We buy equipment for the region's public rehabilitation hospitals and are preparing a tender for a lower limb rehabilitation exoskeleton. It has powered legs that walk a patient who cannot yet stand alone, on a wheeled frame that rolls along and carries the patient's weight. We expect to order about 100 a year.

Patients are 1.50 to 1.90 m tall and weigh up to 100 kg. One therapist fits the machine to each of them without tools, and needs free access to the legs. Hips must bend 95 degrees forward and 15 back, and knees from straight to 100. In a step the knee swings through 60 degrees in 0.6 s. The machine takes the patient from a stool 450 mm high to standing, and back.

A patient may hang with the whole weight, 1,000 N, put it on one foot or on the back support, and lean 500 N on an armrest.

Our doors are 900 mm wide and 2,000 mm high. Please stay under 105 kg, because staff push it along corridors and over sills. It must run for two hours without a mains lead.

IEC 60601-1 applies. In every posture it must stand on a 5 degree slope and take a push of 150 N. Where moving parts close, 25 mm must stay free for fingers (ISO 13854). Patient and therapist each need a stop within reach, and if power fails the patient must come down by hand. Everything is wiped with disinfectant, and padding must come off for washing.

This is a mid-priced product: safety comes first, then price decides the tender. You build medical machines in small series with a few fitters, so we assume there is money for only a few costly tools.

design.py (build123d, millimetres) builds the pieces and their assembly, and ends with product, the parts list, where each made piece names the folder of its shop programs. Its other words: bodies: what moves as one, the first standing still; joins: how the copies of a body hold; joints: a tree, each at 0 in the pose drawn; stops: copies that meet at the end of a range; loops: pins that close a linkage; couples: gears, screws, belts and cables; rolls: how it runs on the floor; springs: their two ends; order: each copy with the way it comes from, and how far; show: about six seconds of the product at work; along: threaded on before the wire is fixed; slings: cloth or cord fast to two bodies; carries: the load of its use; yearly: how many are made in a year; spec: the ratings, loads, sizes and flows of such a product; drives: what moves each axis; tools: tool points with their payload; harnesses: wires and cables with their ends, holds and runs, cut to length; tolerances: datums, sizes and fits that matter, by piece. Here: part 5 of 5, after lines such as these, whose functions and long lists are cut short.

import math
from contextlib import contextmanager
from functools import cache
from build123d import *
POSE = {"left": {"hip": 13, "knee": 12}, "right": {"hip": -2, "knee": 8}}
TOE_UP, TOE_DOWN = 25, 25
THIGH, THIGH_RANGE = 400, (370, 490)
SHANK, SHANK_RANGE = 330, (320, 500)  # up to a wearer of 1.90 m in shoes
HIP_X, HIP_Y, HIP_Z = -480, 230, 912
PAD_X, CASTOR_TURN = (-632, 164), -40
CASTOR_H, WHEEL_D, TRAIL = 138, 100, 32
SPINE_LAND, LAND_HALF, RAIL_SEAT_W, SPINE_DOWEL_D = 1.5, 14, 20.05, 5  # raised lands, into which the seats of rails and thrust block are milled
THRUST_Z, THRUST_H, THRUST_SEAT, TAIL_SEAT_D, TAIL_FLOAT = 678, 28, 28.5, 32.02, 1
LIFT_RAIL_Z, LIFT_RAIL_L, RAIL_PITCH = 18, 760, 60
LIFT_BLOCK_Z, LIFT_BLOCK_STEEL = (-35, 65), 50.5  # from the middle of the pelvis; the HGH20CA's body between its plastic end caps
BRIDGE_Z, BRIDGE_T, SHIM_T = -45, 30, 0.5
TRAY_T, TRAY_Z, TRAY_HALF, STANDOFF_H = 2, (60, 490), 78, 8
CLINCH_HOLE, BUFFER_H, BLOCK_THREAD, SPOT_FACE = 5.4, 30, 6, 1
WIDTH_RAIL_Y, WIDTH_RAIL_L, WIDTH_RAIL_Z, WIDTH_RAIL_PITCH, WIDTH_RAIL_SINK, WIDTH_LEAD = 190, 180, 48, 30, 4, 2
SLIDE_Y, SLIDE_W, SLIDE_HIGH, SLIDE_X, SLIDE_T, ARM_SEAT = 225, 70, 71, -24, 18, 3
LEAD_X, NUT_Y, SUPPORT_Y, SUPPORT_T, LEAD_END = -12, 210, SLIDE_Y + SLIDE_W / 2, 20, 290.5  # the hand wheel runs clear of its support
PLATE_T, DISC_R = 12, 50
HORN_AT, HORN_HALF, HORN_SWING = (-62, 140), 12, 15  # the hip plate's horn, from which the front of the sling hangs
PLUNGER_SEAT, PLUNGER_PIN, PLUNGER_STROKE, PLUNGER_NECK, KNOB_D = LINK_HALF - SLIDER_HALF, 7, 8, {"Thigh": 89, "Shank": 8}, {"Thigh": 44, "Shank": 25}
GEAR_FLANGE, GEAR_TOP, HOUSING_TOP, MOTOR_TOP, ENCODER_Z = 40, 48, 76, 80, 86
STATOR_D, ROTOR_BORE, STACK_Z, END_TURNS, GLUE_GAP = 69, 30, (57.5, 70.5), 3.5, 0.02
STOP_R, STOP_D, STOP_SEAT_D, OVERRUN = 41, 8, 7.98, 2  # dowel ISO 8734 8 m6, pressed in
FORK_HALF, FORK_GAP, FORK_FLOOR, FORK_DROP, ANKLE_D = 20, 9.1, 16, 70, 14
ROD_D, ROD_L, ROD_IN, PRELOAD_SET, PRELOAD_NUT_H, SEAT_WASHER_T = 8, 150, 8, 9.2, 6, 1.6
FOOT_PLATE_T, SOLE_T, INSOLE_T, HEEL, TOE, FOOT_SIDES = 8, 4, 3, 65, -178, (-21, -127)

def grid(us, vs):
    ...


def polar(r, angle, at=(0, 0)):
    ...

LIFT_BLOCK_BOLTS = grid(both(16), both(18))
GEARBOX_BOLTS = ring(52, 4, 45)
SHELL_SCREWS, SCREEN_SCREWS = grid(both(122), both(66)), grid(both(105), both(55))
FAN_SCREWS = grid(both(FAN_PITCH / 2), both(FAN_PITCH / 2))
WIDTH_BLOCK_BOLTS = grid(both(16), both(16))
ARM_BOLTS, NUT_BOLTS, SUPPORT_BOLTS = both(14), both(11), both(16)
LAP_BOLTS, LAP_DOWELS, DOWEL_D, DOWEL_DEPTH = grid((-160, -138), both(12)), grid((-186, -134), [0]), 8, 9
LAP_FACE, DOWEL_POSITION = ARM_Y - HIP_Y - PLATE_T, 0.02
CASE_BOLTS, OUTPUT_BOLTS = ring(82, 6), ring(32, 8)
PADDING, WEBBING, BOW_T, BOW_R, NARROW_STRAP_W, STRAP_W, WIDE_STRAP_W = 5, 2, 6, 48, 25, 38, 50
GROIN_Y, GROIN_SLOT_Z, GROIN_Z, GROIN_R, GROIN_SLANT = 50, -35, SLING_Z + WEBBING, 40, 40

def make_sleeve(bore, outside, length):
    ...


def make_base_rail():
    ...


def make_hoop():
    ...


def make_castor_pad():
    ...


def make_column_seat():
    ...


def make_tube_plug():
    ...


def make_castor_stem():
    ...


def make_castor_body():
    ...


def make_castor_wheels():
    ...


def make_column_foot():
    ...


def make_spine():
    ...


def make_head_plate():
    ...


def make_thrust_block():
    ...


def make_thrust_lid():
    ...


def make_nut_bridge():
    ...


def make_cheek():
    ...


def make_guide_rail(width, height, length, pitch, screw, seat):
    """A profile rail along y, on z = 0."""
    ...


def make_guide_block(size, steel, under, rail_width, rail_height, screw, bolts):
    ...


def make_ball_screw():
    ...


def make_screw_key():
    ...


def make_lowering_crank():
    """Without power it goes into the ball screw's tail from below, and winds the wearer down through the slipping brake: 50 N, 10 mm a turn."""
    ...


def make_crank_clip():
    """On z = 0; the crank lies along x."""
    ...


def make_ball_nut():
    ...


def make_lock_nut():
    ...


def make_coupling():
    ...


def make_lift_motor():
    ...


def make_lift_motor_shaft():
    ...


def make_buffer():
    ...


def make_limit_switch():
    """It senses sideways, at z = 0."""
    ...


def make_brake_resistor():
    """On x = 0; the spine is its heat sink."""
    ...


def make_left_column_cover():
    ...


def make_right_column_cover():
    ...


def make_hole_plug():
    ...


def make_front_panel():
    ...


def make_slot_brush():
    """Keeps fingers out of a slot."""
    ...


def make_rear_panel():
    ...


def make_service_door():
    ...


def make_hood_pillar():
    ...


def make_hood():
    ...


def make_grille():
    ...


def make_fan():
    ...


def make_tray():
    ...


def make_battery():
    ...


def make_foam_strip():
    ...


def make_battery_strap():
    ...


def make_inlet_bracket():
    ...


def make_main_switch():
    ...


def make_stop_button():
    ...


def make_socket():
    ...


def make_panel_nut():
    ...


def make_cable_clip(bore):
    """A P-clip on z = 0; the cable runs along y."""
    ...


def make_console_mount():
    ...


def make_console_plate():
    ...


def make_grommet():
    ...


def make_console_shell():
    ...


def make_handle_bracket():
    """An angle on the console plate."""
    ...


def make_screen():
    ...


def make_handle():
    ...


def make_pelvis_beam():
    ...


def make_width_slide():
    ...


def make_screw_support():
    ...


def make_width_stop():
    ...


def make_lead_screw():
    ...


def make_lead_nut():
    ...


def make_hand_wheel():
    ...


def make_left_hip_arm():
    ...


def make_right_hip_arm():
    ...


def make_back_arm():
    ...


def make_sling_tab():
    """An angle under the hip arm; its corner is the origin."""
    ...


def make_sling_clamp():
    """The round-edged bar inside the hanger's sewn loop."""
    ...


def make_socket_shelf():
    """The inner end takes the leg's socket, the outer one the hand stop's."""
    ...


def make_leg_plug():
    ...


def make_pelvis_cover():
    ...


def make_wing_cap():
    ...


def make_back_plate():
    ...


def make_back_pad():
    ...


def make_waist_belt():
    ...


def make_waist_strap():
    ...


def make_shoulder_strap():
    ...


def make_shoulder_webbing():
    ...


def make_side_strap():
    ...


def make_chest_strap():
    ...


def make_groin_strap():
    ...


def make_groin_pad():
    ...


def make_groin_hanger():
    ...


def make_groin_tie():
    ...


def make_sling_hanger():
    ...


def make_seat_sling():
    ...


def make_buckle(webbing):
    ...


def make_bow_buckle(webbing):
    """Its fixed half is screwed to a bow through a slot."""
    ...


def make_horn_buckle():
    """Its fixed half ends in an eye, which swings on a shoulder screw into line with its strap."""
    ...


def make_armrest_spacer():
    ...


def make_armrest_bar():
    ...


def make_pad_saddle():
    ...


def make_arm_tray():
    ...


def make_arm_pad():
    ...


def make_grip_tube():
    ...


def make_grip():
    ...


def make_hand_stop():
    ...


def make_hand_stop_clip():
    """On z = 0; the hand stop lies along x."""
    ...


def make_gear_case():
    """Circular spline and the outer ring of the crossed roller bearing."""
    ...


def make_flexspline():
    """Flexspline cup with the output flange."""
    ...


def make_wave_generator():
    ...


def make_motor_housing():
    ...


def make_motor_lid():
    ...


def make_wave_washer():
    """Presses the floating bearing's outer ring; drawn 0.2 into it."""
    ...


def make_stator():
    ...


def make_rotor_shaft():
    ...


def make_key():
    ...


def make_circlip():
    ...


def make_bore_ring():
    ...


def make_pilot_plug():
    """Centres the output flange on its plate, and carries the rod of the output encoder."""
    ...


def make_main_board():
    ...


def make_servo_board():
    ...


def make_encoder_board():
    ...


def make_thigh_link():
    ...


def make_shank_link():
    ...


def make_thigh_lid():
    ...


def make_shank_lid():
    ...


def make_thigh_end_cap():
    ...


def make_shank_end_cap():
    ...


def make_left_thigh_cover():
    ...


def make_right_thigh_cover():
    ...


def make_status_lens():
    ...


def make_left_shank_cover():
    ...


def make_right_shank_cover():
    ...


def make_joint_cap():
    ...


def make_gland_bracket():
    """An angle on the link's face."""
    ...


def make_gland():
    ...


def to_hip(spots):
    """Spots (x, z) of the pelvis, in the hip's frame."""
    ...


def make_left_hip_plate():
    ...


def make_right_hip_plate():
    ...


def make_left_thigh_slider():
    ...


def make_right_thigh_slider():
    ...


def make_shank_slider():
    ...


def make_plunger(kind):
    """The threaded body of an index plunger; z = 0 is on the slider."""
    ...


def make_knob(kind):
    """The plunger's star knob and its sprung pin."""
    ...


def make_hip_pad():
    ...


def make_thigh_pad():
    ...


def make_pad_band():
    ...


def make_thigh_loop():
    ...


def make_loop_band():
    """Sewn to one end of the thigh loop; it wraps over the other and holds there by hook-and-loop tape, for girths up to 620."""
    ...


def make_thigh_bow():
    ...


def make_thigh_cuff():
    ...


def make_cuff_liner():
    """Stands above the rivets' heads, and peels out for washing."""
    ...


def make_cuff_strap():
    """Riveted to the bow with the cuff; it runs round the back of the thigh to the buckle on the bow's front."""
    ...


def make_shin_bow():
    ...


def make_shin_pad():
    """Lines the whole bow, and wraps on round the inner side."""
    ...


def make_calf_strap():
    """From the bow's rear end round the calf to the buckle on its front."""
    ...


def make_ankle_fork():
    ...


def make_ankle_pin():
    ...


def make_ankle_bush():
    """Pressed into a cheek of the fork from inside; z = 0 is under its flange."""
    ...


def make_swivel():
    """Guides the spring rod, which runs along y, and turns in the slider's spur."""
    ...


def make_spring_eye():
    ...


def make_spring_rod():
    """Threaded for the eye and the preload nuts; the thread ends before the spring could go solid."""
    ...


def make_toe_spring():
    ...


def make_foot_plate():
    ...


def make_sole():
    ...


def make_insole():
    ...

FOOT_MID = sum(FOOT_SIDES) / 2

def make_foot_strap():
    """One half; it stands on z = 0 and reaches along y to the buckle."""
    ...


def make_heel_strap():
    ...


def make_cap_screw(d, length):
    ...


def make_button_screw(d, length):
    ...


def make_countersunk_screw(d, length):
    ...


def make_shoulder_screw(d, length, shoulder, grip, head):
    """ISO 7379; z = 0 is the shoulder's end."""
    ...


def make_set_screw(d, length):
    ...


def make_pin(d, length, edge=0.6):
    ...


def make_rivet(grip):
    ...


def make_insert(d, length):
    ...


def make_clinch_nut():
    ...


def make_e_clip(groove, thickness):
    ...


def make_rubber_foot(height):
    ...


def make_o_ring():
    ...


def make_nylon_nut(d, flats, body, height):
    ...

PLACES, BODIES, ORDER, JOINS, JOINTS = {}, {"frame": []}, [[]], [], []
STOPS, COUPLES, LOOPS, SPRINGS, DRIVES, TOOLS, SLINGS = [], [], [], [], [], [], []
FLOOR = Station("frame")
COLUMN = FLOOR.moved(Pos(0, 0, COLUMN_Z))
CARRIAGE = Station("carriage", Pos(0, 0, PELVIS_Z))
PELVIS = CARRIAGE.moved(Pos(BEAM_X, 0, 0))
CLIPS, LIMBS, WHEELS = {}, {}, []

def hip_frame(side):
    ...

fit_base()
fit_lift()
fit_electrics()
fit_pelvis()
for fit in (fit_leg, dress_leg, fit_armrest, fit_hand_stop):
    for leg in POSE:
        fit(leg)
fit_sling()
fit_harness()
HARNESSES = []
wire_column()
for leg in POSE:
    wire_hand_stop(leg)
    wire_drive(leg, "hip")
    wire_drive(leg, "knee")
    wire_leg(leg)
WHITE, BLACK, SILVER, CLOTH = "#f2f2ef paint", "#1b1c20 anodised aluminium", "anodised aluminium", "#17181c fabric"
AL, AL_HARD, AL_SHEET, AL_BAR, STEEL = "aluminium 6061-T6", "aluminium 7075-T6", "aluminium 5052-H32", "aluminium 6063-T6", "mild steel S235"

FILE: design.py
MADE = {
    (STEEL, WHITE): ["Base rail", "Hoop", "Castor pad", "Column seat"],
    (AL, SILVER): ["Column foot", "Console mount", "Armrest bar"],
    (AL, BLACK): ["Head plate", "Thrust block", "Thrust lid", "Nut bridge", "Pelvis beam", "Width slide", "Back arm", "Console plate",
                  "Armrest spacer", "Pad saddle", "Arm tray", "Width stop", "Sling clamp"],
    (AL, "#77797c anodised aluminium"): ["Ankle fork"],
    (AL_HARD, BLACK): ["Cheek", "Left hip plate", "Right hip plate", "Thigh link", "Shank link", "Left thigh slider", "Right thigh slider", "Shank slider",
                       "Thigh lid", "Shank lid", "Thigh bow", "Shin bow", "Foot plate", "Back plate"],
    (AL_HARD, SILVER): ["Left hip arm", "Right hip arm", "Motor housing", "Motor lid"],
    (AL_BAR, BLACK): ["Spine", "Gland bracket"],
    (AL_BAR, SILVER): ["Sling tab", "Handle", "Handle bracket", "Hood pillar"],
    (AL_SHEET, WHITE): ["Left column cover", "Right column cover", "Front panel", "Rear panel", "Service door"],
    (AL_SHEET, "aluminium"): ["Tray", "Battery strap", "Inlet bracket", "Socket shelf"],
    ("stainless steel 303", "stainless steel"): ["Rotor shaft", "Pilot plug", "Swivel"],
    ("alloy steel 42CrMo4", "blackened steel"): ["Ankle pin"],  # from quenched and tempered bar
    ("phosphor bronze", "bronze"): ["Screw support"],
    ("stainless steel 304", "stainless steel"): ["Grip tube", "Spring rod"],
    ("spring steel", "blackened steel"): ["Toe spring"],
    ("acetal (POM)", "black plastic"): ["Spring eye"],
    ("PC-ABS V0", "#f2f2ef plastic"): ["Hood", "Pelvis cover", "Wing cap", "Console shell"],
    ("PA12", WHITE): ["Grille", "Left thigh cover", "Right thigh cover", "Left shank cover", "Right shank cover"],
    ("PA12", "#d4d6d8 paint"): ["Joint cap", "Thigh end cap", "Shank end cap"],
    ("foam", "#1d2029 foam"): ["Arm pad", "Hip pad", "Thigh pad", "Back pad"],  # held by self-adhesive hook-and-loop tape
    ("rubber", "black rubber"): ["Sole"],
    ("fabric", CLOTH): ["Waist belt", "Waist strap", "Shoulder strap", "Side strap", "Chest strap", "Seat sling", "Pad band", "Thigh loop", "Thigh cuff", "Cuff strap",
                        "Shoulder webbing", "Shin pad", "Calf strap", "Foot strap", "Heel strap", "Sling hanger", "Groin strap", "Groin hanger", "Groin tie", "Groin pad", "Cuff liner", "Loop band"],
    ("acrylic", "#7fb2f0 plastic"): ["Status lens"],
    ("FR4", "green"): ["Main board", "Servo board", "Encoder board"],
}


def bought(name, finish, material, grams, *threads):
    return {"bought": name, "finish": finish, "material": material, "grams": grams, "threads": [t for some in threads for t in some]}


def thread(d, pitch, a, b, spots=((0, 0),), axis="z", male=False):
    k = "xyz".index(axis)
    return [{"male": male, "d": d, "pitch": pitch, "from": [*p[:k], a, *p[k:]], "to": [*p[:k], b, *p[k:]]} for p in spots]


CASTOR = "twin-wheel medical castor 100 mm with brake, M12 stem, 110 kg"
GEAR = "strain wave reducer unit, size 20, 100:1, crossed roller output bearing with lip seal, 52 N m rated, 107 N m peak"
MOTOR = "frameless brushless motor 69 x 13, 48 V 190 W, 0.72 N m at 4.5 A rms, 2500 rpm"

LIFT_MOTOR = "servo gearmotor 60 mm, 48 V 400 W, planetary gearbox 5:1 with keyed shaft, encoder, power-off brake 1.5 N m, 24 V 7 W"
BALL_SCREW, LEAD_SCREW = "ball screw 20 x 10 with flange nut and safety nut, ends machined", "lead screw Tr12 x 2, left and right hand, with two bronze nuts, ends machined"
LIFT_GUIDE, WIDTH_GUIDE = "linear guide HGR20 x 760 with HGH20CA blocks", "linear guide EGR20 x 180, holes at 30 mm, with EGH20CA block"
THRUST, BARREL = "angular contact bearing 7202 2RS", thread(22, 1, 0, -12, male=True)
PLUNGER = {"Thigh": "sprung index plunger M10 x 1, 6 mm pin, long body, star knob 44 mm", "Shank": "sprung index plunger M10 x 1, 6 mm pin, star knob 25 mm"}
PLUNGER_THREAD, BUCKLE = thread(10, 1, PLUNGER_SEAT, 1, male=True), "#3a3d44 anodised aluminium"
BOUGHT = {
    "Tube plug": bought("ribbed plug for tube 50 x 25 x 3", "white plastic", "LDPE", 6),
    "Castor stem": bought(CASTOR, "#3c3e40 plastic", "steel", 240, thread(12, 1.75, CASTOR_H, CASTOR_H + 15, male=True)),
    "Castor body": bought(CASTOR, "#b9bab2 plastic", "PA6", 280),
    "Castor wheels": bought(CASTOR, "#4a4c4e plastic", "TPU", 320),
    "Lift rail": bought(LIFT_GUIDE, "steel", "steel", 1680),
    "Lift block": bought(LIFT_GUIDE, "steel", "steel", 300, thread(5, 0.8, 30, 30 - BLOCK_THREAD, LIFT_BLOCK_BOLTS)),
    "Width rail": bought(WIDTH_GUIDE, "steel", "steel", 370),
    "Width block": bought(WIDTH_GUIDE, "steel", "steel", 240, thread(5, 0.8, 28, 28 - BLOCK_THREAD, WIDTH_BLOCK_BOLTS)),
    "Ball screw": bought(BALL_SCREW, "steel", "steel", 1600, thread(15, 1, THRUST_Z + THRUST_H - 1, THRUST_Z + THRUST_H + 16, male=True)),
    "Ball nut": bought(BALL_SCREW, "steel", "steel", 440),
    "Lock nut": bought("shaft lock nut M15 x 1", "blackened steel", "steel", 25, thread(15, 1, 0, 13)),
    "Thrust bearing outer ring": bought(THRUST, "steel", "steel", 30),
    "Thrust bearing inner ring": bought(THRUST, "steel", "steel", 15),
    "Coupling": bought("jaw coupling 32 x 40 with keyed clamp hubs, 12 to 14 mm, 12 N m", "aluminium", "aluminium", 70),
    "Lift motor": bought(LIFT_MOTOR, "black paint", "steel", 2500, thread(5, 0.8, 0, 10, GEARBOX_BOLTS)),
    "Lift motor shaft": bought(LIFT_MOTOR, "steel", "steel", 90),
    "Buffer": bought("rubber buffer 20 x 30 with M6 stud", "black rubber", "rubber", 15, thread(6, 1, 0, -12, male=True)),
    "Limit switch": bought("inductive proximity sensor 18 x 18, side sensing 5 mm, 24 V 0.2 W, NPN normally closed", "yellow plastic", "PBT", 30),
    "Brake resistor": bought("aluminium-housed wirewound resistor with leads, 6.8 ohm, 50 W, 1250 J in 5 s", "anodised aluminium", "aluminium", 35),
    "Fan": bought("fan 60 x 15, 24 V 2 W", "black plastic", "PBT", 40, thread(4, 0.7, 0, 15, FAN_SCREWS, "y")),
    "Battery": bought("lithium battery pack 46.8 V 6 Ah in a hard case, with 30 A fuse, charge port with 5 A fuse, protection board with on/off input, and thermistor", "#2a56a8 plastic", "ABS", 1500),
    "Main switch": bought("rotary main switch 22 mm, 60 V DC 2 A", "black plastic", "PA6", 35, BARREL),
    "Charge socket": bought("charge socket 2-pole, 22 mm, 60 V 7 A", "nickel", "brass", 30, BARREL),
    "Leg socket": bought("push-pull panel socket 4-pole, 22 mm, 60 V 19 A", "nickel", "brass", 35, BARREL),
    "Leg plug": bought("push-pull plug 4-pole, 60 V 19 A", "black plastic", "PA6", 35),
    "Stop button": bought("emergency stop button 22 mm, two normally closed contacts, 24 V 2 A", "red plastic", "PA6", 35, BARREL),
    "Hand stop": bought("hand-held emergency stop button with lead, latching, two normally closed contacts, 24 V 2 A", "red plastic", "PA6", 70),
    "Hand stop clip": bought("spring tool clip 28 mm", "blackened steel", "spring steel", 4) | {"flexible": True},
    "Hand stop socket": bought("push-pull panel socket 5-pole, 22 mm, 60 V 5 A", "nickel", "brass", 35, BARREL),
    "Hand stop plug": bought("push-pull plug 5-pole, 60 V 5 A", "black plastic", "PA6", 35),
    "Panel nut": bought("panel nut M22 x 1", "nickel", "brass", 7, thread(22, 1, 0, 4)),
    "Screen": bought("touch panel computer 9 inch, 24 V 12 W", "#15171b plastic", "ABS", 750, thread(4, 0.7, 0, 7, SCREEN_SCREWS, "x")),
    "Grommet": bought("grommet 20 mm for a 24 mm hole", "black rubber", "rubber", 2),
    "Cable clip": bought("P-clip 6.5 mm", "black plastic", "PA6", 1),
    "Lead clip": bought("P-clip 3 mm", "black plastic", "PA6", 1),
    "Lead screw": bought(LEAD_SCREW, "steel", "steel", 400, thread(4, 0.7, LEAD_END, LEAD_END - 12, axis="y")),
    "Lead nut": bought(LEAD_SCREW, "bronze", "bronze", 115, thread(4, 0.7, SLIDE_X - LEAD_X, 0, grid([0], NUT_BOLTS), "x")),
    "Hand wheel": bought("hand wheel 125 mm, 8 mm D bore", "black plastic", "PA6", 160),
    "Preload nut": bought("knurled nut M8, 16 x 6", "nickel", "brass", 8, thread(8, 1.25, 0, PRELOAD_NUT_H)),
    "Gear case": bought(GEAR, "steel", "steel", 610),
    "Flexspline": bought(GEAR, "steel", "steel", 260, thread(6, 1, PLATE_T, PLATE_T + 12, OUTPUT_BOLTS)),
    "Wave generator": bought(GEAR, "steel", "steel", 110),
    "Stator": bought(MOTOR, "copper", "steel", 245),
    "Rotor": bought(MOTOR, "steel", "steel", 55),
    "Ring magnet": bought("nonius encoder ring magnet 30 x 15 x 4, two tracks of 32 and 31 pole pairs", "black plastic", "steel", 12),  # its field dies away before the joint's sensor on the axis
    "Wave washer": bought("wave spring washer for bearing 6802, 23.7 x 19.5 x 0.3, 40 N at 1 mm", "blackened steel", "spring steel", 0.3) | {"flexible": True},
    "Generator spacer": bought("spacer ring 15 x 17.5 x 2", "steel", "steel", 1),
    "Circlip": bought("circlip DIN 471 14 x 1", "blackened steel", "spring steel", 0.8) | {"flexible": True},
    "Bore ring": bought("single-turn spiral retaining ring for a 24 mm bore, 1.9 x 0.65", "blackened steel", "spring steel", 0.7) | {"flexible": True},
    "Key": bought("parallel key DIN 6885-3 A 5 x 3 x 10", "steel", "steel", 1),
    "Screw key": bought("parallel key DIN 6885 A 4 x 4 x 14", "steel", "steel", 1.7),
    "Bridge shim": bought("shim ring DIN 988 8 x 14 x 0.5", "steel", "steel", 0.4),
    "Spring pin": bought("spring pin ISO 8752 5 x 40", "blackened steel", "spring steel", 4),
    "Joint stop pin": bought("hardened dowel pin ISO 8734 8 m6 x 20", "steel", "steel", 7.8),
    "Lowering crank": bought("hand crank 150 mm with 8 mm hexagon tip", "zinc steel", "steel", 200),
    "Crank clip": bought("spring tool clip 10 mm", "zinc steel", "spring steel", 2) | {"flexible": True},
    "Hole plug": bought("snap-in blanking plug for a 40 mm hole", "white plastic", "LDPE", 3),
    "Encoder spacer": bought("spacer 2.7 x 5 x 6", "brass", "brass", 0.7),
    "Thigh plunger": bought(PLUNGER["Thigh"], "blackened steel", "steel", 70, PLUNGER_THREAD),
    "Thigh knob": bought(PLUNGER["Thigh"], "black plastic", "steel", 35),
    "Shank plunger": bought(PLUNGER["Shank"], "blackened steel", "steel", 13, PLUNGER_THREAD),
    "Shank knob": bought(PLUNGER["Shank"], "black plastic", "steel", 14),
    "Ankle bush": bought("steel-backed PTFE flange bush 14 x 16 x 12", "bronze", "bronze", 6),
    "Shoulder screw": bought("shoulder screw ISO 7379, 6 x 16, M5", "blackened steel", "steel", 7, thread(5, 0.8, 0, -8, male=True)),
    "Horn screw": bought("shoulder screw ISO 7379, 8 x 10, M6", "blackened steel", "steel", 11, thread(6, 1, 0, -11, male=True)),
    "Insole": bought("force-sensing insole, heel and toe cells, 3.3 V", "#2a2b2e rubber", "rubber", 70),
    "Grip": bought("hand grip 120 mm for tube 20", "#26272b rubber", "rubber", 55),
    "Buckle": bought("quick-release harness buckle for 50 mm webbing, both halves adjustable, 9 kN", BUCKLE, "aluminium", 65),
    "Strap buckle": bought("quick-release harness buckle for 38 mm webbing, both halves adjustable, 9 kN", BUCKLE, "aluminium", 50),
    "Shin buckle": bought("quick-release buckle for 38 mm webbing, one half adjustable, one to screw on", BUCKLE, "aluminium", 60),
    "Cuff buckle": bought("quick-release buckle for 50 mm webbing, one half adjustable, one to screw on", BUCKLE, "aluminium", 75),
    "Horn buckle": bought("quick-release harness buckle for 38 mm webbing, one half adjustable, one with an 8 mm bolt eye, 9 kN", BUCKLE, "aluminium", 50),
    "Small buckle": bought("quick-release buckle for 25 mm webbing, both halves adjustable", BUCKLE, "aluminium", 35),
    "Large washer M4": bought("large washer ISO 7093 M4", "zinc steel", "steel", 1),
    "Large washer M6": bought("large washer ISO 7093 M6", "zinc steel", "steel", 3),
    "Foam strip": bought("self-adhesive EPDM foam strip 64 x 15 x 3", "black rubber", "foam", 1),
    "Slot brush": bought("self-adhesive brush strip, 16 mm bristles", "black plastic", "PA6", 45),
}
STANDARD = {"Tail bearing outer ring": "BEARING 6002", "Tail bearing inner ring": "BEARING 6002", "Rotor bearing outer ring": "BEARING 6802", "Rotor bearing inner ring": "BEARING 6802",
            "Top buffer": "FOOT 12x5", "Lap dowel": "ISO2338 8x16", "Spine dowel": "ISO2338 5x16", "Encoder rod": "ISO2338 6x70",
            "Encoder magnet": "MAGNET 6x3",  # magnetised across its diameter
            "Clinch nut": "CLINCH M4", "Battery stop": "FOOT 12x8", "O-ring": "ORING 72x1", "Gland": "GLAND M12", "Swivel clip": "DIN6799 6", "Ankle pin clip": "DIN6799 10", "Lock nut M6": "ISO7040 M6",
            "Washer M8": "ISO7089 M8"}
FASTENERS = {"Cap screw": "ISO4762", "Button screw": "ISO7380", "Countersunk screw": "ISO10642", "Set screw": "ISO4026", "Insert": "INSERT", "Standoff": "STANDOFF", "Rivet": "RIVET"}
STANDARD |= {name: name.replace(kind, norm) for name in PLACES for kind, norm in FASTENERS.items() if name.startswith(kind)}
PIECES = {name: {"folder": name.lower().replace(" ", "_"), "material": material, "finish": finish} for (material, finish), names in MADE.items() for name in names}
PIECES |= BOUGHT | {name: {"bought": norm} for name, norm in STANDARD.items()}
PIECES["Gland"]["finish"] = "black plastic"

# The blind dowel holes of each hip lap are held to position; the spine's are reamed through its bolted-on foot and head plate
TOLERANCES = {"together": [["Column foot", "Spine"], ["Spine", "Head plate"]]}
TOLERANCES |= {f"{side} hip {piece}": {"features": [{"at": at, "size": "H7", "position": DOWEL_POSITION} for at in spots]}
               for side, hand in (("Left", 1), ("Right", -1))
               for piece, spots in (("arm", [(x, hand * (LAP_FACE - DOWEL_DEPTH / 2), z) for x, z in LAP_DOWELS]),
                                    ("plate", [(hand * x, y, PLATE_T - DOWEL_DEPTH / 2) for x, y in to_hip(LAP_DOWELS)]))}


def ankle_place(hip, knee):
    """How far the ankle stands ahead of the hip, and under it."""
    ahead, height = polar(SHANK, hip - knee - 90, polar(THIGH, hip - 90))
    return ahead, -height


def gait(seconds, legs, **more):
    move = {f"{side} {joint}": round(angle - POSE[side].get(joint, 0), 1) for side, (hip, knee) in zip(POSE, legs)
            for joint, angle in (("hip", hip), ("knee", knee), ("ankle", max(TOE_UP + hip - knee, 0)))}
    lift = max(ankle_place(*leg)[1] for leg in legs) + FORK_DROP + FOOT_PLATE_T + SOLE_T + 1 - HIP_Z
    return {"move": move | more | {"lift": round(lift, 1)}, "seconds": seconds, "steady": True}


def walk(poses):
    moves, rolled = [], 0
    for last, (*pose, standing) in zip(poses, poses[1:]):
        for share in (1 / 3, 2 / 3, 1):
            legs = [[a + (b - a) * share for a, b in zip(*ends)] for ends in zip(last, pose)]
            pushed = ankle_place(*last[standing])[0] - ankle_place(*legs[standing])[0]
            moves.append(gait(0.2, legs, roll=round(rolled + pushed)))
        rolled += pushed
    return moves


UPRIGHT, SWING, HEEL_STRIKE, PUSH_OFF = (2, 2), (32, 58), (18, 4), (-14, 5)
SHOW = [gait(1, (UPRIGHT, UPRIGHT), **{f"{side} {end} swivel": -CASTOR_TURN for side in POSE for end in ("front", "rear")}),
        *walk([(UPRIGHT, UPRIGHT, 1), (SWING, UPRIGHT, 1), (HEEL_STRIKE, PUSH_OFF, 1), (UPRIGHT, SWING, 0), (PUSH_OFF, HEEL_STRIKE, 0), (SWING, UPRIGHT, 1)]),
        gait(0.4, (UPRIGHT, UPRIGHT)),
        *(gait(seconds, [(angle, angle)] * 2) for angle, seconds in zip(range(9, 73, 9), (0.1, 0.15, 0.25, 0.35, 0.45, 0.5, 0.55, 0.6)))]


def copies(name, piece):
    return [at * piece for at in PLACES[name]]


if __name__ == "__main__":
    assembly = Compound(children=[
        *copies("Base rail", make_base_rail()),  # Base rail
        *copies("Hoop", make_hoop()),  # Hoop
        *copies("Column seat", make_column_seat()),  # Column seat
        *copies("Castor pad", make_castor_pad()),  # Castor pad
        *copies("Tube plug", make_tube_plug()),  # Tube plug
        *copies("Castor stem", make_castor_stem()),  # Castor stem
        *copies("Castor body", make_castor_body()),  # Castor body
        *copies("Castor wheels", make_castor_wheels()),  # Castor wheels
        *copies("Column foot", make_column_foot()),  # Column foot
        *copies("Spine dowel", make_pin(SPINE_DOWEL_D, 16, 0.5)),  # Spine dowel
        *copies("Spine", make_spine()),  # Spine
        *copies("Buffer", make_buffer()),  # Buffer
        *copies("Tail bearing outer ring", make_sleeve(20.5, 32, 9)),  # Tail bearing outer ring
        *copies("Tail bearing inner ring", make_sleeve(15, 20.4, 9)),  # Tail bearing inner ring
        *copies("Lift rail", make_guide_rail(20, 17.5, LIFT_RAIL_L, RAIL_PITCH, 5, 9)),  # Lift rail
        *copies("Lift block", make_guide_block((44, 77.5, 30), LIFT_BLOCK_STEEL, 4.5, 20, 17.5, 5, LIFT_BLOCK_BOLTS)),  # Lift block
        *copies("Ball screw", make_ball_screw()),  # Ball screw
        *copies("Ball nut", make_ball_nut()),  # Ball nut
        *copies("Nut bridge", make_nut_bridge()),  # Nut bridge
        *copies("Thrust block", make_thrust_block()),  # Thrust block
        *copies("Thrust bearing outer ring", make_sleeve(22.1, 35, 11)),  # Thrust bearing outer ring
        *copies("Thrust bearing inner ring", make_sleeve(15, 22, 11)),  # Thrust bearing inner ring
        *copies("Lock nut", make_lock_nut()),  # Lock nut
        *copies("Thrust lid", make_thrust_lid()),  # Thrust lid
        *copies("Screw key", make_screw_key()),  # Screw key
        *copies("Coupling", make_coupling()),  # Coupling
        *copies("Bridge shim", make_sleeve(8.1, 14, SHIM_T)),  # Bridge shim
        *copies("Cheek", make_cheek()),  # Cheek
        *copies("Cable clip", make_cable_clip(6.5)),  # Cable clip
        *copies("Head plate", make_head_plate()),  # Head plate
        *copies("Lift motor", make_lift_motor()),  # Lift motor
        *copies("Lift motor shaft", make_lift_motor_shaft()),  # Lift motor shaft
        *copies("Hood pillar", make_hood_pillar()),  # Hood pillar
        *copies("Top buffer", make_rubber_foot(5)),  # Top buffer
        *copies("Limit switch", make_limit_switch()),  # Limit switch
        *copies("Tray", make_tray()),  # Tray
        *copies("Standoff M3x8", make_sleeve(3, 4.2, STANDOFF_H)),  # Standoff M3x8
        *copies("Clinch nut", make_clinch_nut()),  # Clinch nut
        *copies("Battery stop", make_rubber_foot(8)),  # Battery stop
        *copies("Battery", make_battery()),  # Battery
        *copies("Foam strip", make_foam_strip()),  # Foam strip
        *copies("Battery strap", make_battery_strap()),  # Battery strap
        *copies("Main board", make_main_board()),  # Main board
        *copies("Servo board", make_servo_board()),  # Servo board
        *copies("Brake resistor", make_brake_resistor()),  # Brake resistor
        *copies("Inlet bracket", make_inlet_bracket()),  # Inlet bracket
        *copies("Main switch", make_main_switch()),  # Main switch
        *copies("Panel nut", make_panel_nut()),  # Panel nut
        *copies("Charge socket", make_socket()),  # Charge socket
        *copies("Front panel", make_front_panel()),  # Front panel
        *copies("Slot brush", make_slot_brush()),  # Slot brush
        *copies("Pelvis beam", make_pelvis_beam()),  # Pelvis beam
        *copies("Back arm", make_back_arm()),  # Back arm
        *copies("Width stop", make_width_stop()),  # Width stop
        *copies("Width rail", make_guide_rail(20, 15.5, WIDTH_RAIL_L, WIDTH_RAIL_PITCH, 5, 7)),  # Width rail
        *copies("Width block", make_guide_block((42, 69, 28), 48, 6, 20, 15.5, 5, WIDTH_BLOCK_BOLTS)),  # Width block
        *copies("Socket shelf", make_socket_shelf()),  # Socket shelf
        *copies("Leg socket", make_socket()),  # Leg socket
        *copies("Hand stop socket", make_socket()),  # Hand stop socket
        *copies("Lead screw", make_lead_screw()),  # Lead screw
        *copies("Lead nut", make_lead_nut()),  # Lead nut
        *copies("Screw support", make_screw_support()),  # Screw support
        *copies("Width slide", make_width_slide()),  # Width slide
        *copies("Left hip arm", make_left_hip_arm()),  # Left hip arm
        *copies("Right hip arm", make_right_hip_arm()),  # Right hip arm
        *copies("Left column cover", make_left_column_cover()),  # Left column cover
        *copies("Right column cover", make_right_column_cover()),  # Right column cover
        *copies("Hole plug", make_hole_plug()),  # Hole plug
        *copies("Console mount", make_console_mount()),  # Console mount
        *copies("Rear panel", make_rear_panel()),  # Rear panel
        *copies("Console plate", make_console_plate()),  # Console plate
        *copies("Grommet", make_grommet()),  # Grommet
        *copies("Handle bracket", make_handle_bracket()),  # Handle bracket
        *copies("Lock nut M6", make_nylon_nut(6, 10, 5.2, 7)),  # Lock nut M6
        *copies("Handle", make_handle()),  # Handle
        *copies("Console shell", make_console_shell()),  # Console shell
        *copies("Screen", make_screen()),  # Screen
        *copies("Stop button", make_stop_button()),  # Stop button
        *copies("Hood", make_hood()),  # Hood
        *copies("Fan", make_fan()),  # Fan
        *copies("Grille", make_grille()),  # Grille
        *copies("Large washer M6", make_sleeve(6.4, 18, 1.6)),  # Large washer M6
        *copies("Pelvis cover", make_pelvis_cover()),  # Pelvis cover
        *copies("Wing cap", make_wing_cap()),  # Wing cap
        *copies("Hand wheel", make_hand_wheel()),  # Hand wheel
        *copies("Service door", make_service_door()),  # Service door
        *copies("Crank clip", make_crank_clip()),  # Crank clip
        *copies("Lowering crank", make_lowering_crank()),  # Lowering crank
        *copies("Lap dowel", make_pin(DOWEL_D, 16)),  # Lap dowel
        *copies("Left hip plate", make_left_hip_plate()),  # Left hip plate
        *copies("Sling tab", make_sling_tab()),  # Sling tab
        *copies("Thigh link", make_thigh_link()),  # Thigh link
        *copies("Joint stop pin", make_pin(STOP_D, 20)),  # Joint stop pin
        *copies("Gear case", make_gear_case()),  # Gear case
        *copies("Flexspline", make_flexspline()),  # Flexspline
        *copies("Wave generator", make_wave_generator()),  # Wave generator
        *copies("O-ring", make_o_ring()),  # O-ring
        *copies("Motor housing", make_motor_housing()),  # Motor housing
        *copies("Rotor bearing outer ring", make_sleeve(18, 24, 5)),  # Rotor bearing outer ring
        *copies("Rotor bearing inner ring", make_sleeve(15, 17.9, 5)),  # Rotor bearing inner ring
        *copies("Stator", make_stator()),  # Stator
        *copies("Rotor shaft", make_rotor_shaft()),  # Rotor shaft
        *copies("Rotor", make_sleeve(ROTOR_BORE, 40, 14)),  # Rotor
        *copies("Motor lid", make_motor_lid()),  # Motor lid
        *copies("Wave washer", make_wave_washer()),  # Wave washer
        *copies("Generator spacer", make_sleeve(15.05, 17.5, 2)),  # Generator spacer
        *copies("Circlip", make_circlip()),  # Circlip
        *copies("Bore ring", make_bore_ring()),  # Bore ring
        *copies("Ring magnet", make_sleeve(15, 30, 4)),  # Ring magnet
        *copies("Key", make_key()),  # Key
        *copies("Pilot plug", make_pilot_plug()),  # Pilot plug
        *copies("Encoder rod", make_pin(6, 70)),  # Encoder rod
        *copies("Encoder magnet", make_pin(6, 3, 0.2)),  # Encoder magnet
        *copies("Encoder spacer", make_sleeve(2.7, 5, ENCODER_Z - MOTOR_TOP)),  # Encoder spacer
        *copies("Encoder board", make_encoder_board()),  # Encoder board
        *copies("Gland bracket", make_gland_bracket()),  # Gland bracket
        *copies("Gland", make_gland()),  # Gland
        *copies("Thigh lid", make_thigh_lid()),  # Thigh lid
        *copies("Thigh end cap", make_thigh_end_cap()),  # Thigh end cap
        *copies("Left thigh slider", make_left_thigh_slider()),  # Left thigh slider
        *copies("Thigh plunger", make_plunger("Thigh")),  # Thigh plunger
        *copies("Thigh knob", make_knob("Thigh")),  # Thigh knob
        *copies("Shank link", make_shank_link()),  # Shank link
        *copies("Shank lid", make_shank_lid()),  # Shank lid
        *copies("Shank end cap", make_shank_end_cap()),  # Shank end cap
        *copies("Shank slider", make_shank_slider()),  # Shank slider
        *copies("Ankle bush", make_ankle_bush()),  # Ankle bush
        *copies("Swivel", make_swivel()),  # Swivel
        *copies("Swivel clip", make_e_clip(6, 0.7)),  # Swivel clip
        *copies("Foot plate", make_foot_plate()),  # Foot plate
        *copies("Ankle fork", make_ankle_fork()),  # Ankle fork
        *copies("Sole", make_sole()),  # Sole
        *copies("Insole", make_insole()),  # Insole
        *copies("Foot strap", make_foot_strap()),  # Foot strap
        *copies("Large washer M4", make_sleeve(4.3, 12, 1)),  # Large washer M4
        *copies("Small buckle", make_buckle(NARROW_STRAP_W)),  # Small buckle
        *copies("Strap buckle", make_buckle(STRAP_W)),  # Strap buckle
        *copies("Heel strap", make_heel_strap()),  # Heel strap
        *copies("Ankle pin", make_ankle_pin()),  # Ankle pin
        *copies("Ankle pin clip", make_e_clip(10, 1.2)),  # Ankle pin clip
        *copies("Spring eye", make_spring_eye()),  # Spring eye
        *copies("Spring rod", make_spring_rod()),  # Spring rod
        *copies("Preload nut", make_sleeve(ROD_D, 16, PRELOAD_NUT_H)),  # Preload nut
        *copies("Washer M8", make_sleeve(8.4, 16, SEAT_WASHER_T)),  # Washer M8
        *copies("Toe spring", make_toe_spring()),  # Toe spring
        *copies("Shoulder screw", make_shoulder_screw(5, 8, 6, 16.4, (10, 4.5))),  # Shoulder screw
        *copies("Lead clip", make_cable_clip(3)),  # Lead clip
        *copies("Shank plunger", make_plunger("Shank")),  # Shank plunger
        *copies("Shank knob", make_knob("Shank")),  # Shank knob
        *copies("Leg plug", make_leg_plug()),  # Leg plug
        *copies("Right hip plate", make_right_hip_plate()),  # Right hip plate
        *copies("Right thigh slider", make_right_thigh_slider()),  # Right thigh slider
        *copies("Left thigh cover", make_left_thigh_cover()),  # Left thigh cover
        *copies("Joint cap", make_joint_cap()),  # Joint cap
        *copies("Left shank cover", make_left_shank_cover()),  # Left shank cover
        *copies("Status lens", make_status_lens()),  # Status lens
        *copies("Hip pad", make_hip_pad()),  # Hip pad
        *copies("Thigh bow", make_thigh_bow()),  # Thigh bow
        *copies("Thigh cuff", make_thigh_cuff()),  # Thigh cuff
        *copies("Cuff liner", make_cuff_liner()),  # Cuff liner
        *copies("Rivet 4x11", make_rivet(11)),  # Rivet 4x11
        *copies("Cuff strap", make_cuff_strap()),  # Cuff strap
        *copies("Cuff buckle", make_bow_buckle(WIDE_STRAP_W)),  # Cuff buckle
        *copies("Buckle", make_buckle(WIDE_STRAP_W)),  # Buckle
        *copies("Thigh pad", make_thigh_pad()),  # Thigh pad
        *copies("Pad band", make_pad_band()),  # Pad band
        *copies("Thigh loop", make_thigh_loop()),  # Thigh loop
        *copies("Loop band", make_loop_band()),  # Loop band
        *copies("Shin bow", make_shin_bow()),  # Shin bow
        *copies("Shin pad", make_shin_pad()),  # Shin pad
        *copies("Calf strap", make_calf_strap()),  # Calf strap
        *copies("Shin buckle", make_bow_buckle(STRAP_W)),  # Shin buckle
        *copies("Right thigh cover", make_right_thigh_cover()),  # Right thigh cover
        *copies("Right shank cover", make_right_shank_cover()),  # Right shank cover
        *copies("Armrest spacer", make_armrest_spacer()),  # Armrest spacer
        *copies("Armrest bar", make_armrest_bar()),  # Armrest bar
        *copies("Grip tube", make_grip_tube()),  # Grip tube
        *copies("Spring pin", make_sleeve(3, 5, 40)),  # Spring pin
        *copies("Grip", make_grip()),  # Grip
        *copies("Pad saddle", make_pad_saddle()),  # Pad saddle
        *copies("Arm tray", make_arm_tray()),  # Arm tray
        *copies("Arm pad", make_arm_pad()),  # Arm pad
        *copies("Hand stop clip", make_hand_stop_clip()),  # Hand stop clip
        *copies("Hand stop", make_hand_stop()),  # Hand stop
        *copies("Hand stop plug", make_leg_plug()),  # Hand stop plug
        *copies("Seat sling", make_seat_sling()),  # Seat sling
        *copies("Sling clamp", make_sling_clamp()),  # Sling clamp
        *copies("Sling hanger", make_sling_hanger()),  # Sling hanger
        *copies("Back plate", make_back_plate()),  # Back plate
        *copies("Back pad", make_back_pad()),  # Back pad
        *copies("Waist belt", make_waist_belt()),  # Waist belt
        *copies("Waist strap", make_waist_strap()),  # Waist strap
        *copies("Groin hanger", make_groin_hanger()),  # Groin hanger
        *copies("Groin strap", make_groin_strap()),  # Groin strap
        *copies("Groin pad", make_groin_pad()),  # Groin pad
        *copies("Groin tie", make_groin_tie()),  # Groin tie
        *copies("Horn buckle", make_horn_buckle()),  # Horn buckle
        *copies("Horn screw", make_shoulder_screw(6, 11, 8, 10, (13, 5.5))),  # Horn screw
        *copies("Shoulder webbing", make_shoulder_webbing()),  # Shoulder webbing
        *copies("Shoulder strap", make_shoulder_strap()),  # Shoulder strap
        *copies("Side strap", make_side_strap()),  # Side strap
        *copies("Chest strap", make_chest_strap()),  # Chest strap
        *copies("Button screw M2.5x12", make_button_screw(2.5, 12)),  # Button screw M2.5x12
        *copies("Button screw M3x10", make_button_screw(3, 10)),  # Button screw M3x10
        *copies("Button screw M3x8", make_button_screw(3, 8)),  # Button screw M3x8
        *copies("Button screw M3x6", make_button_screw(3, 6)),  # Button screw M3x6
        *copies("Button screw M4x10", make_button_screw(4, 10)),  # Button screw M4x10
        *copies("Button screw M4x16", make_button_screw(4, 16)),  # Button screw M4x16
        *copies("Button screw M4x6", make_button_screw(4, 6)),  # Button screw M4x6
        *copies("Button screw M4x8", make_button_screw(4, 8)),  # Button screw M4x8
        *copies("Button screw M6x12", make_button_screw(6, 12)),  # Button screw M6x12
        *copies("Button screw M6x16", make_button_screw(6, 16)),  # Button screw M6x16
        *copies("Button screw M6x18", make_button_screw(6, 18)),  # Button screw M6x18
        *copies("Button screw M6x20", make_button_screw(6, 20)),  # Button screw M6x20
        *copies("Button screw M6x25", make_button_screw(6, 25)),  # Button screw M6x25
        *copies("Button screw M6x50", make_button_screw(6, 50)),  # Button screw M6x50
        *copies("Cap screw M10x30", make_cap_screw(10, 30)),  # Cap screw M10x30
        *copies("Cap screw M10x45", make_cap_screw(10, 45)),  # Cap screw M10x45
        *copies("Cap screw M3x16", make_cap_screw(3, 16)),  # Cap screw M3x16
        *copies("Cap screw M3x25", make_cap_screw(3, 25)),  # Cap screw M3x25
        *copies("Cap screw M4x12", make_cap_screw(4, 12)),  # Cap screw M4x12
        *copies("Cap screw M4x16", make_cap_screw(4, 16)),  # Cap screw M4x16
        *copies("Cap screw M4x8", make_cap_screw(4, 8)),  # Cap screw M4x8
        *copies("Cap screw M5x16", make_cap_screw(5, 16)),  # Cap screw M5x16
        *copies("Cap screw M5x18", make_cap_screw(5, 18)),  # Cap screw M5x18
        *copies("Cap screw M5x20", make_cap_screw(5, 20)),  # Cap screw M5x20
        *copies("Cap screw M5x40", make_cap_screw(5, 40)),  # Cap screw M5x40
        *copies("Cap screw M5x65", make_cap_screw(5, 65)),  # Cap screw M5x65
        *copies("Cap screw M6x16", make_cap_screw(6, 16)),  # Cap screw M6x16
        *copies("Cap screw M6x20", make_cap_screw(6, 20)),  # Cap screw M6x20
        *copies("Cap screw M6x25", make_cap_screw(6, 25)),  # Cap screw M6x25
        *copies("Cap screw M6x30", make_cap_screw(6, 30)),  # Cap screw M6x30
        *copies("Cap screw M6x40", make_cap_screw(6, 40)),  # Cap screw M6x40
        *copies("Cap screw M6x60", make_cap_screw(6, 60)),  # Cap screw M6x60
        *copies("Cap screw M6x70", make_cap_screw(6, 70)),  # Cap screw M6x70
        *copies("Cap screw M8x20", make_cap_screw(8, 20)),  # Cap screw M8x20
        *copies("Cap screw M8x25", make_cap_screw(8, 25)),  # Cap screw M8x25
        *copies("Cap screw M8x30", make_cap_screw(8, 30)),  # Cap screw M8x30
        *copies("Countersunk screw M4x12", make_countersunk_screw(4, 12)),  # Countersunk screw M4x12
        *copies("Countersunk screw M4x20", make_countersunk_screw(4, 20)),  # Countersunk screw M4x20
        *copies("Countersunk screw M5x20", make_countersunk_screw(5, 20)),  # Countersunk screw M5x20
        *copies("Countersunk screw M6x20", make_countersunk_screw(6, 20)),  # Countersunk screw M6x20
        *copies("Countersunk screw M6x30", make_countersunk_screw(6, 30)),  # Countersunk screw M6x30
        *copies("Insert M3x4", make_insert(3, 4)),  # Insert M3x4
        *copies("Set screw M5x10", make_set_screw(5, 10)),  # Set screw M5x10
    ])

product = {
    "name": "Lower limb rehabilitation exoskeleton", "yearly": 100,
    "pieces": PIECES, "bodies": BODIES, "joins": JOINS, "joints": JOINTS, "stops": STOPS, "loops": LOOPS, "couples": COUPLES, "springs": SPRINGS,
    "slings": SLINGS, "drives": DRIVES, "tools": TOOLS, "harnesses": HARNESSES, "order": ORDER[0], "show": SHOW,
    "rolls": {"along": [-1, 0, 0], "wheels": WHEELS}, "tolerances": TOLERANCES,
    "carries": [{"on": ["Sling tab-1", "Sling tab-2"], "newtons": 1000}],
    "spec": {"grams": 81000,
             "volts": 46.8, "run_hours": 2,
             "loads": [{"on": "Foot plate-1", "newtons": 1000, "way": [0, 0, -1], "at": LIMBS["left", "foot"]["at"].point(0, -FORK_DROP, FOOT_MID)},
                       {"on": "Back plate-1", "newtons": 1000, "way": [0, 0, -1]},
                       {"on": "Pad saddle-1", "newtons": 500, "way": [0, 0, -1]},
                       {"on": "Left hip plate-1", "newtons": 580, "way": [0, *polar(1, -GROIN_SLANT)], "at": hip_frame("left").point(*HORN_AT, PLATE_T / 2)}]},
}
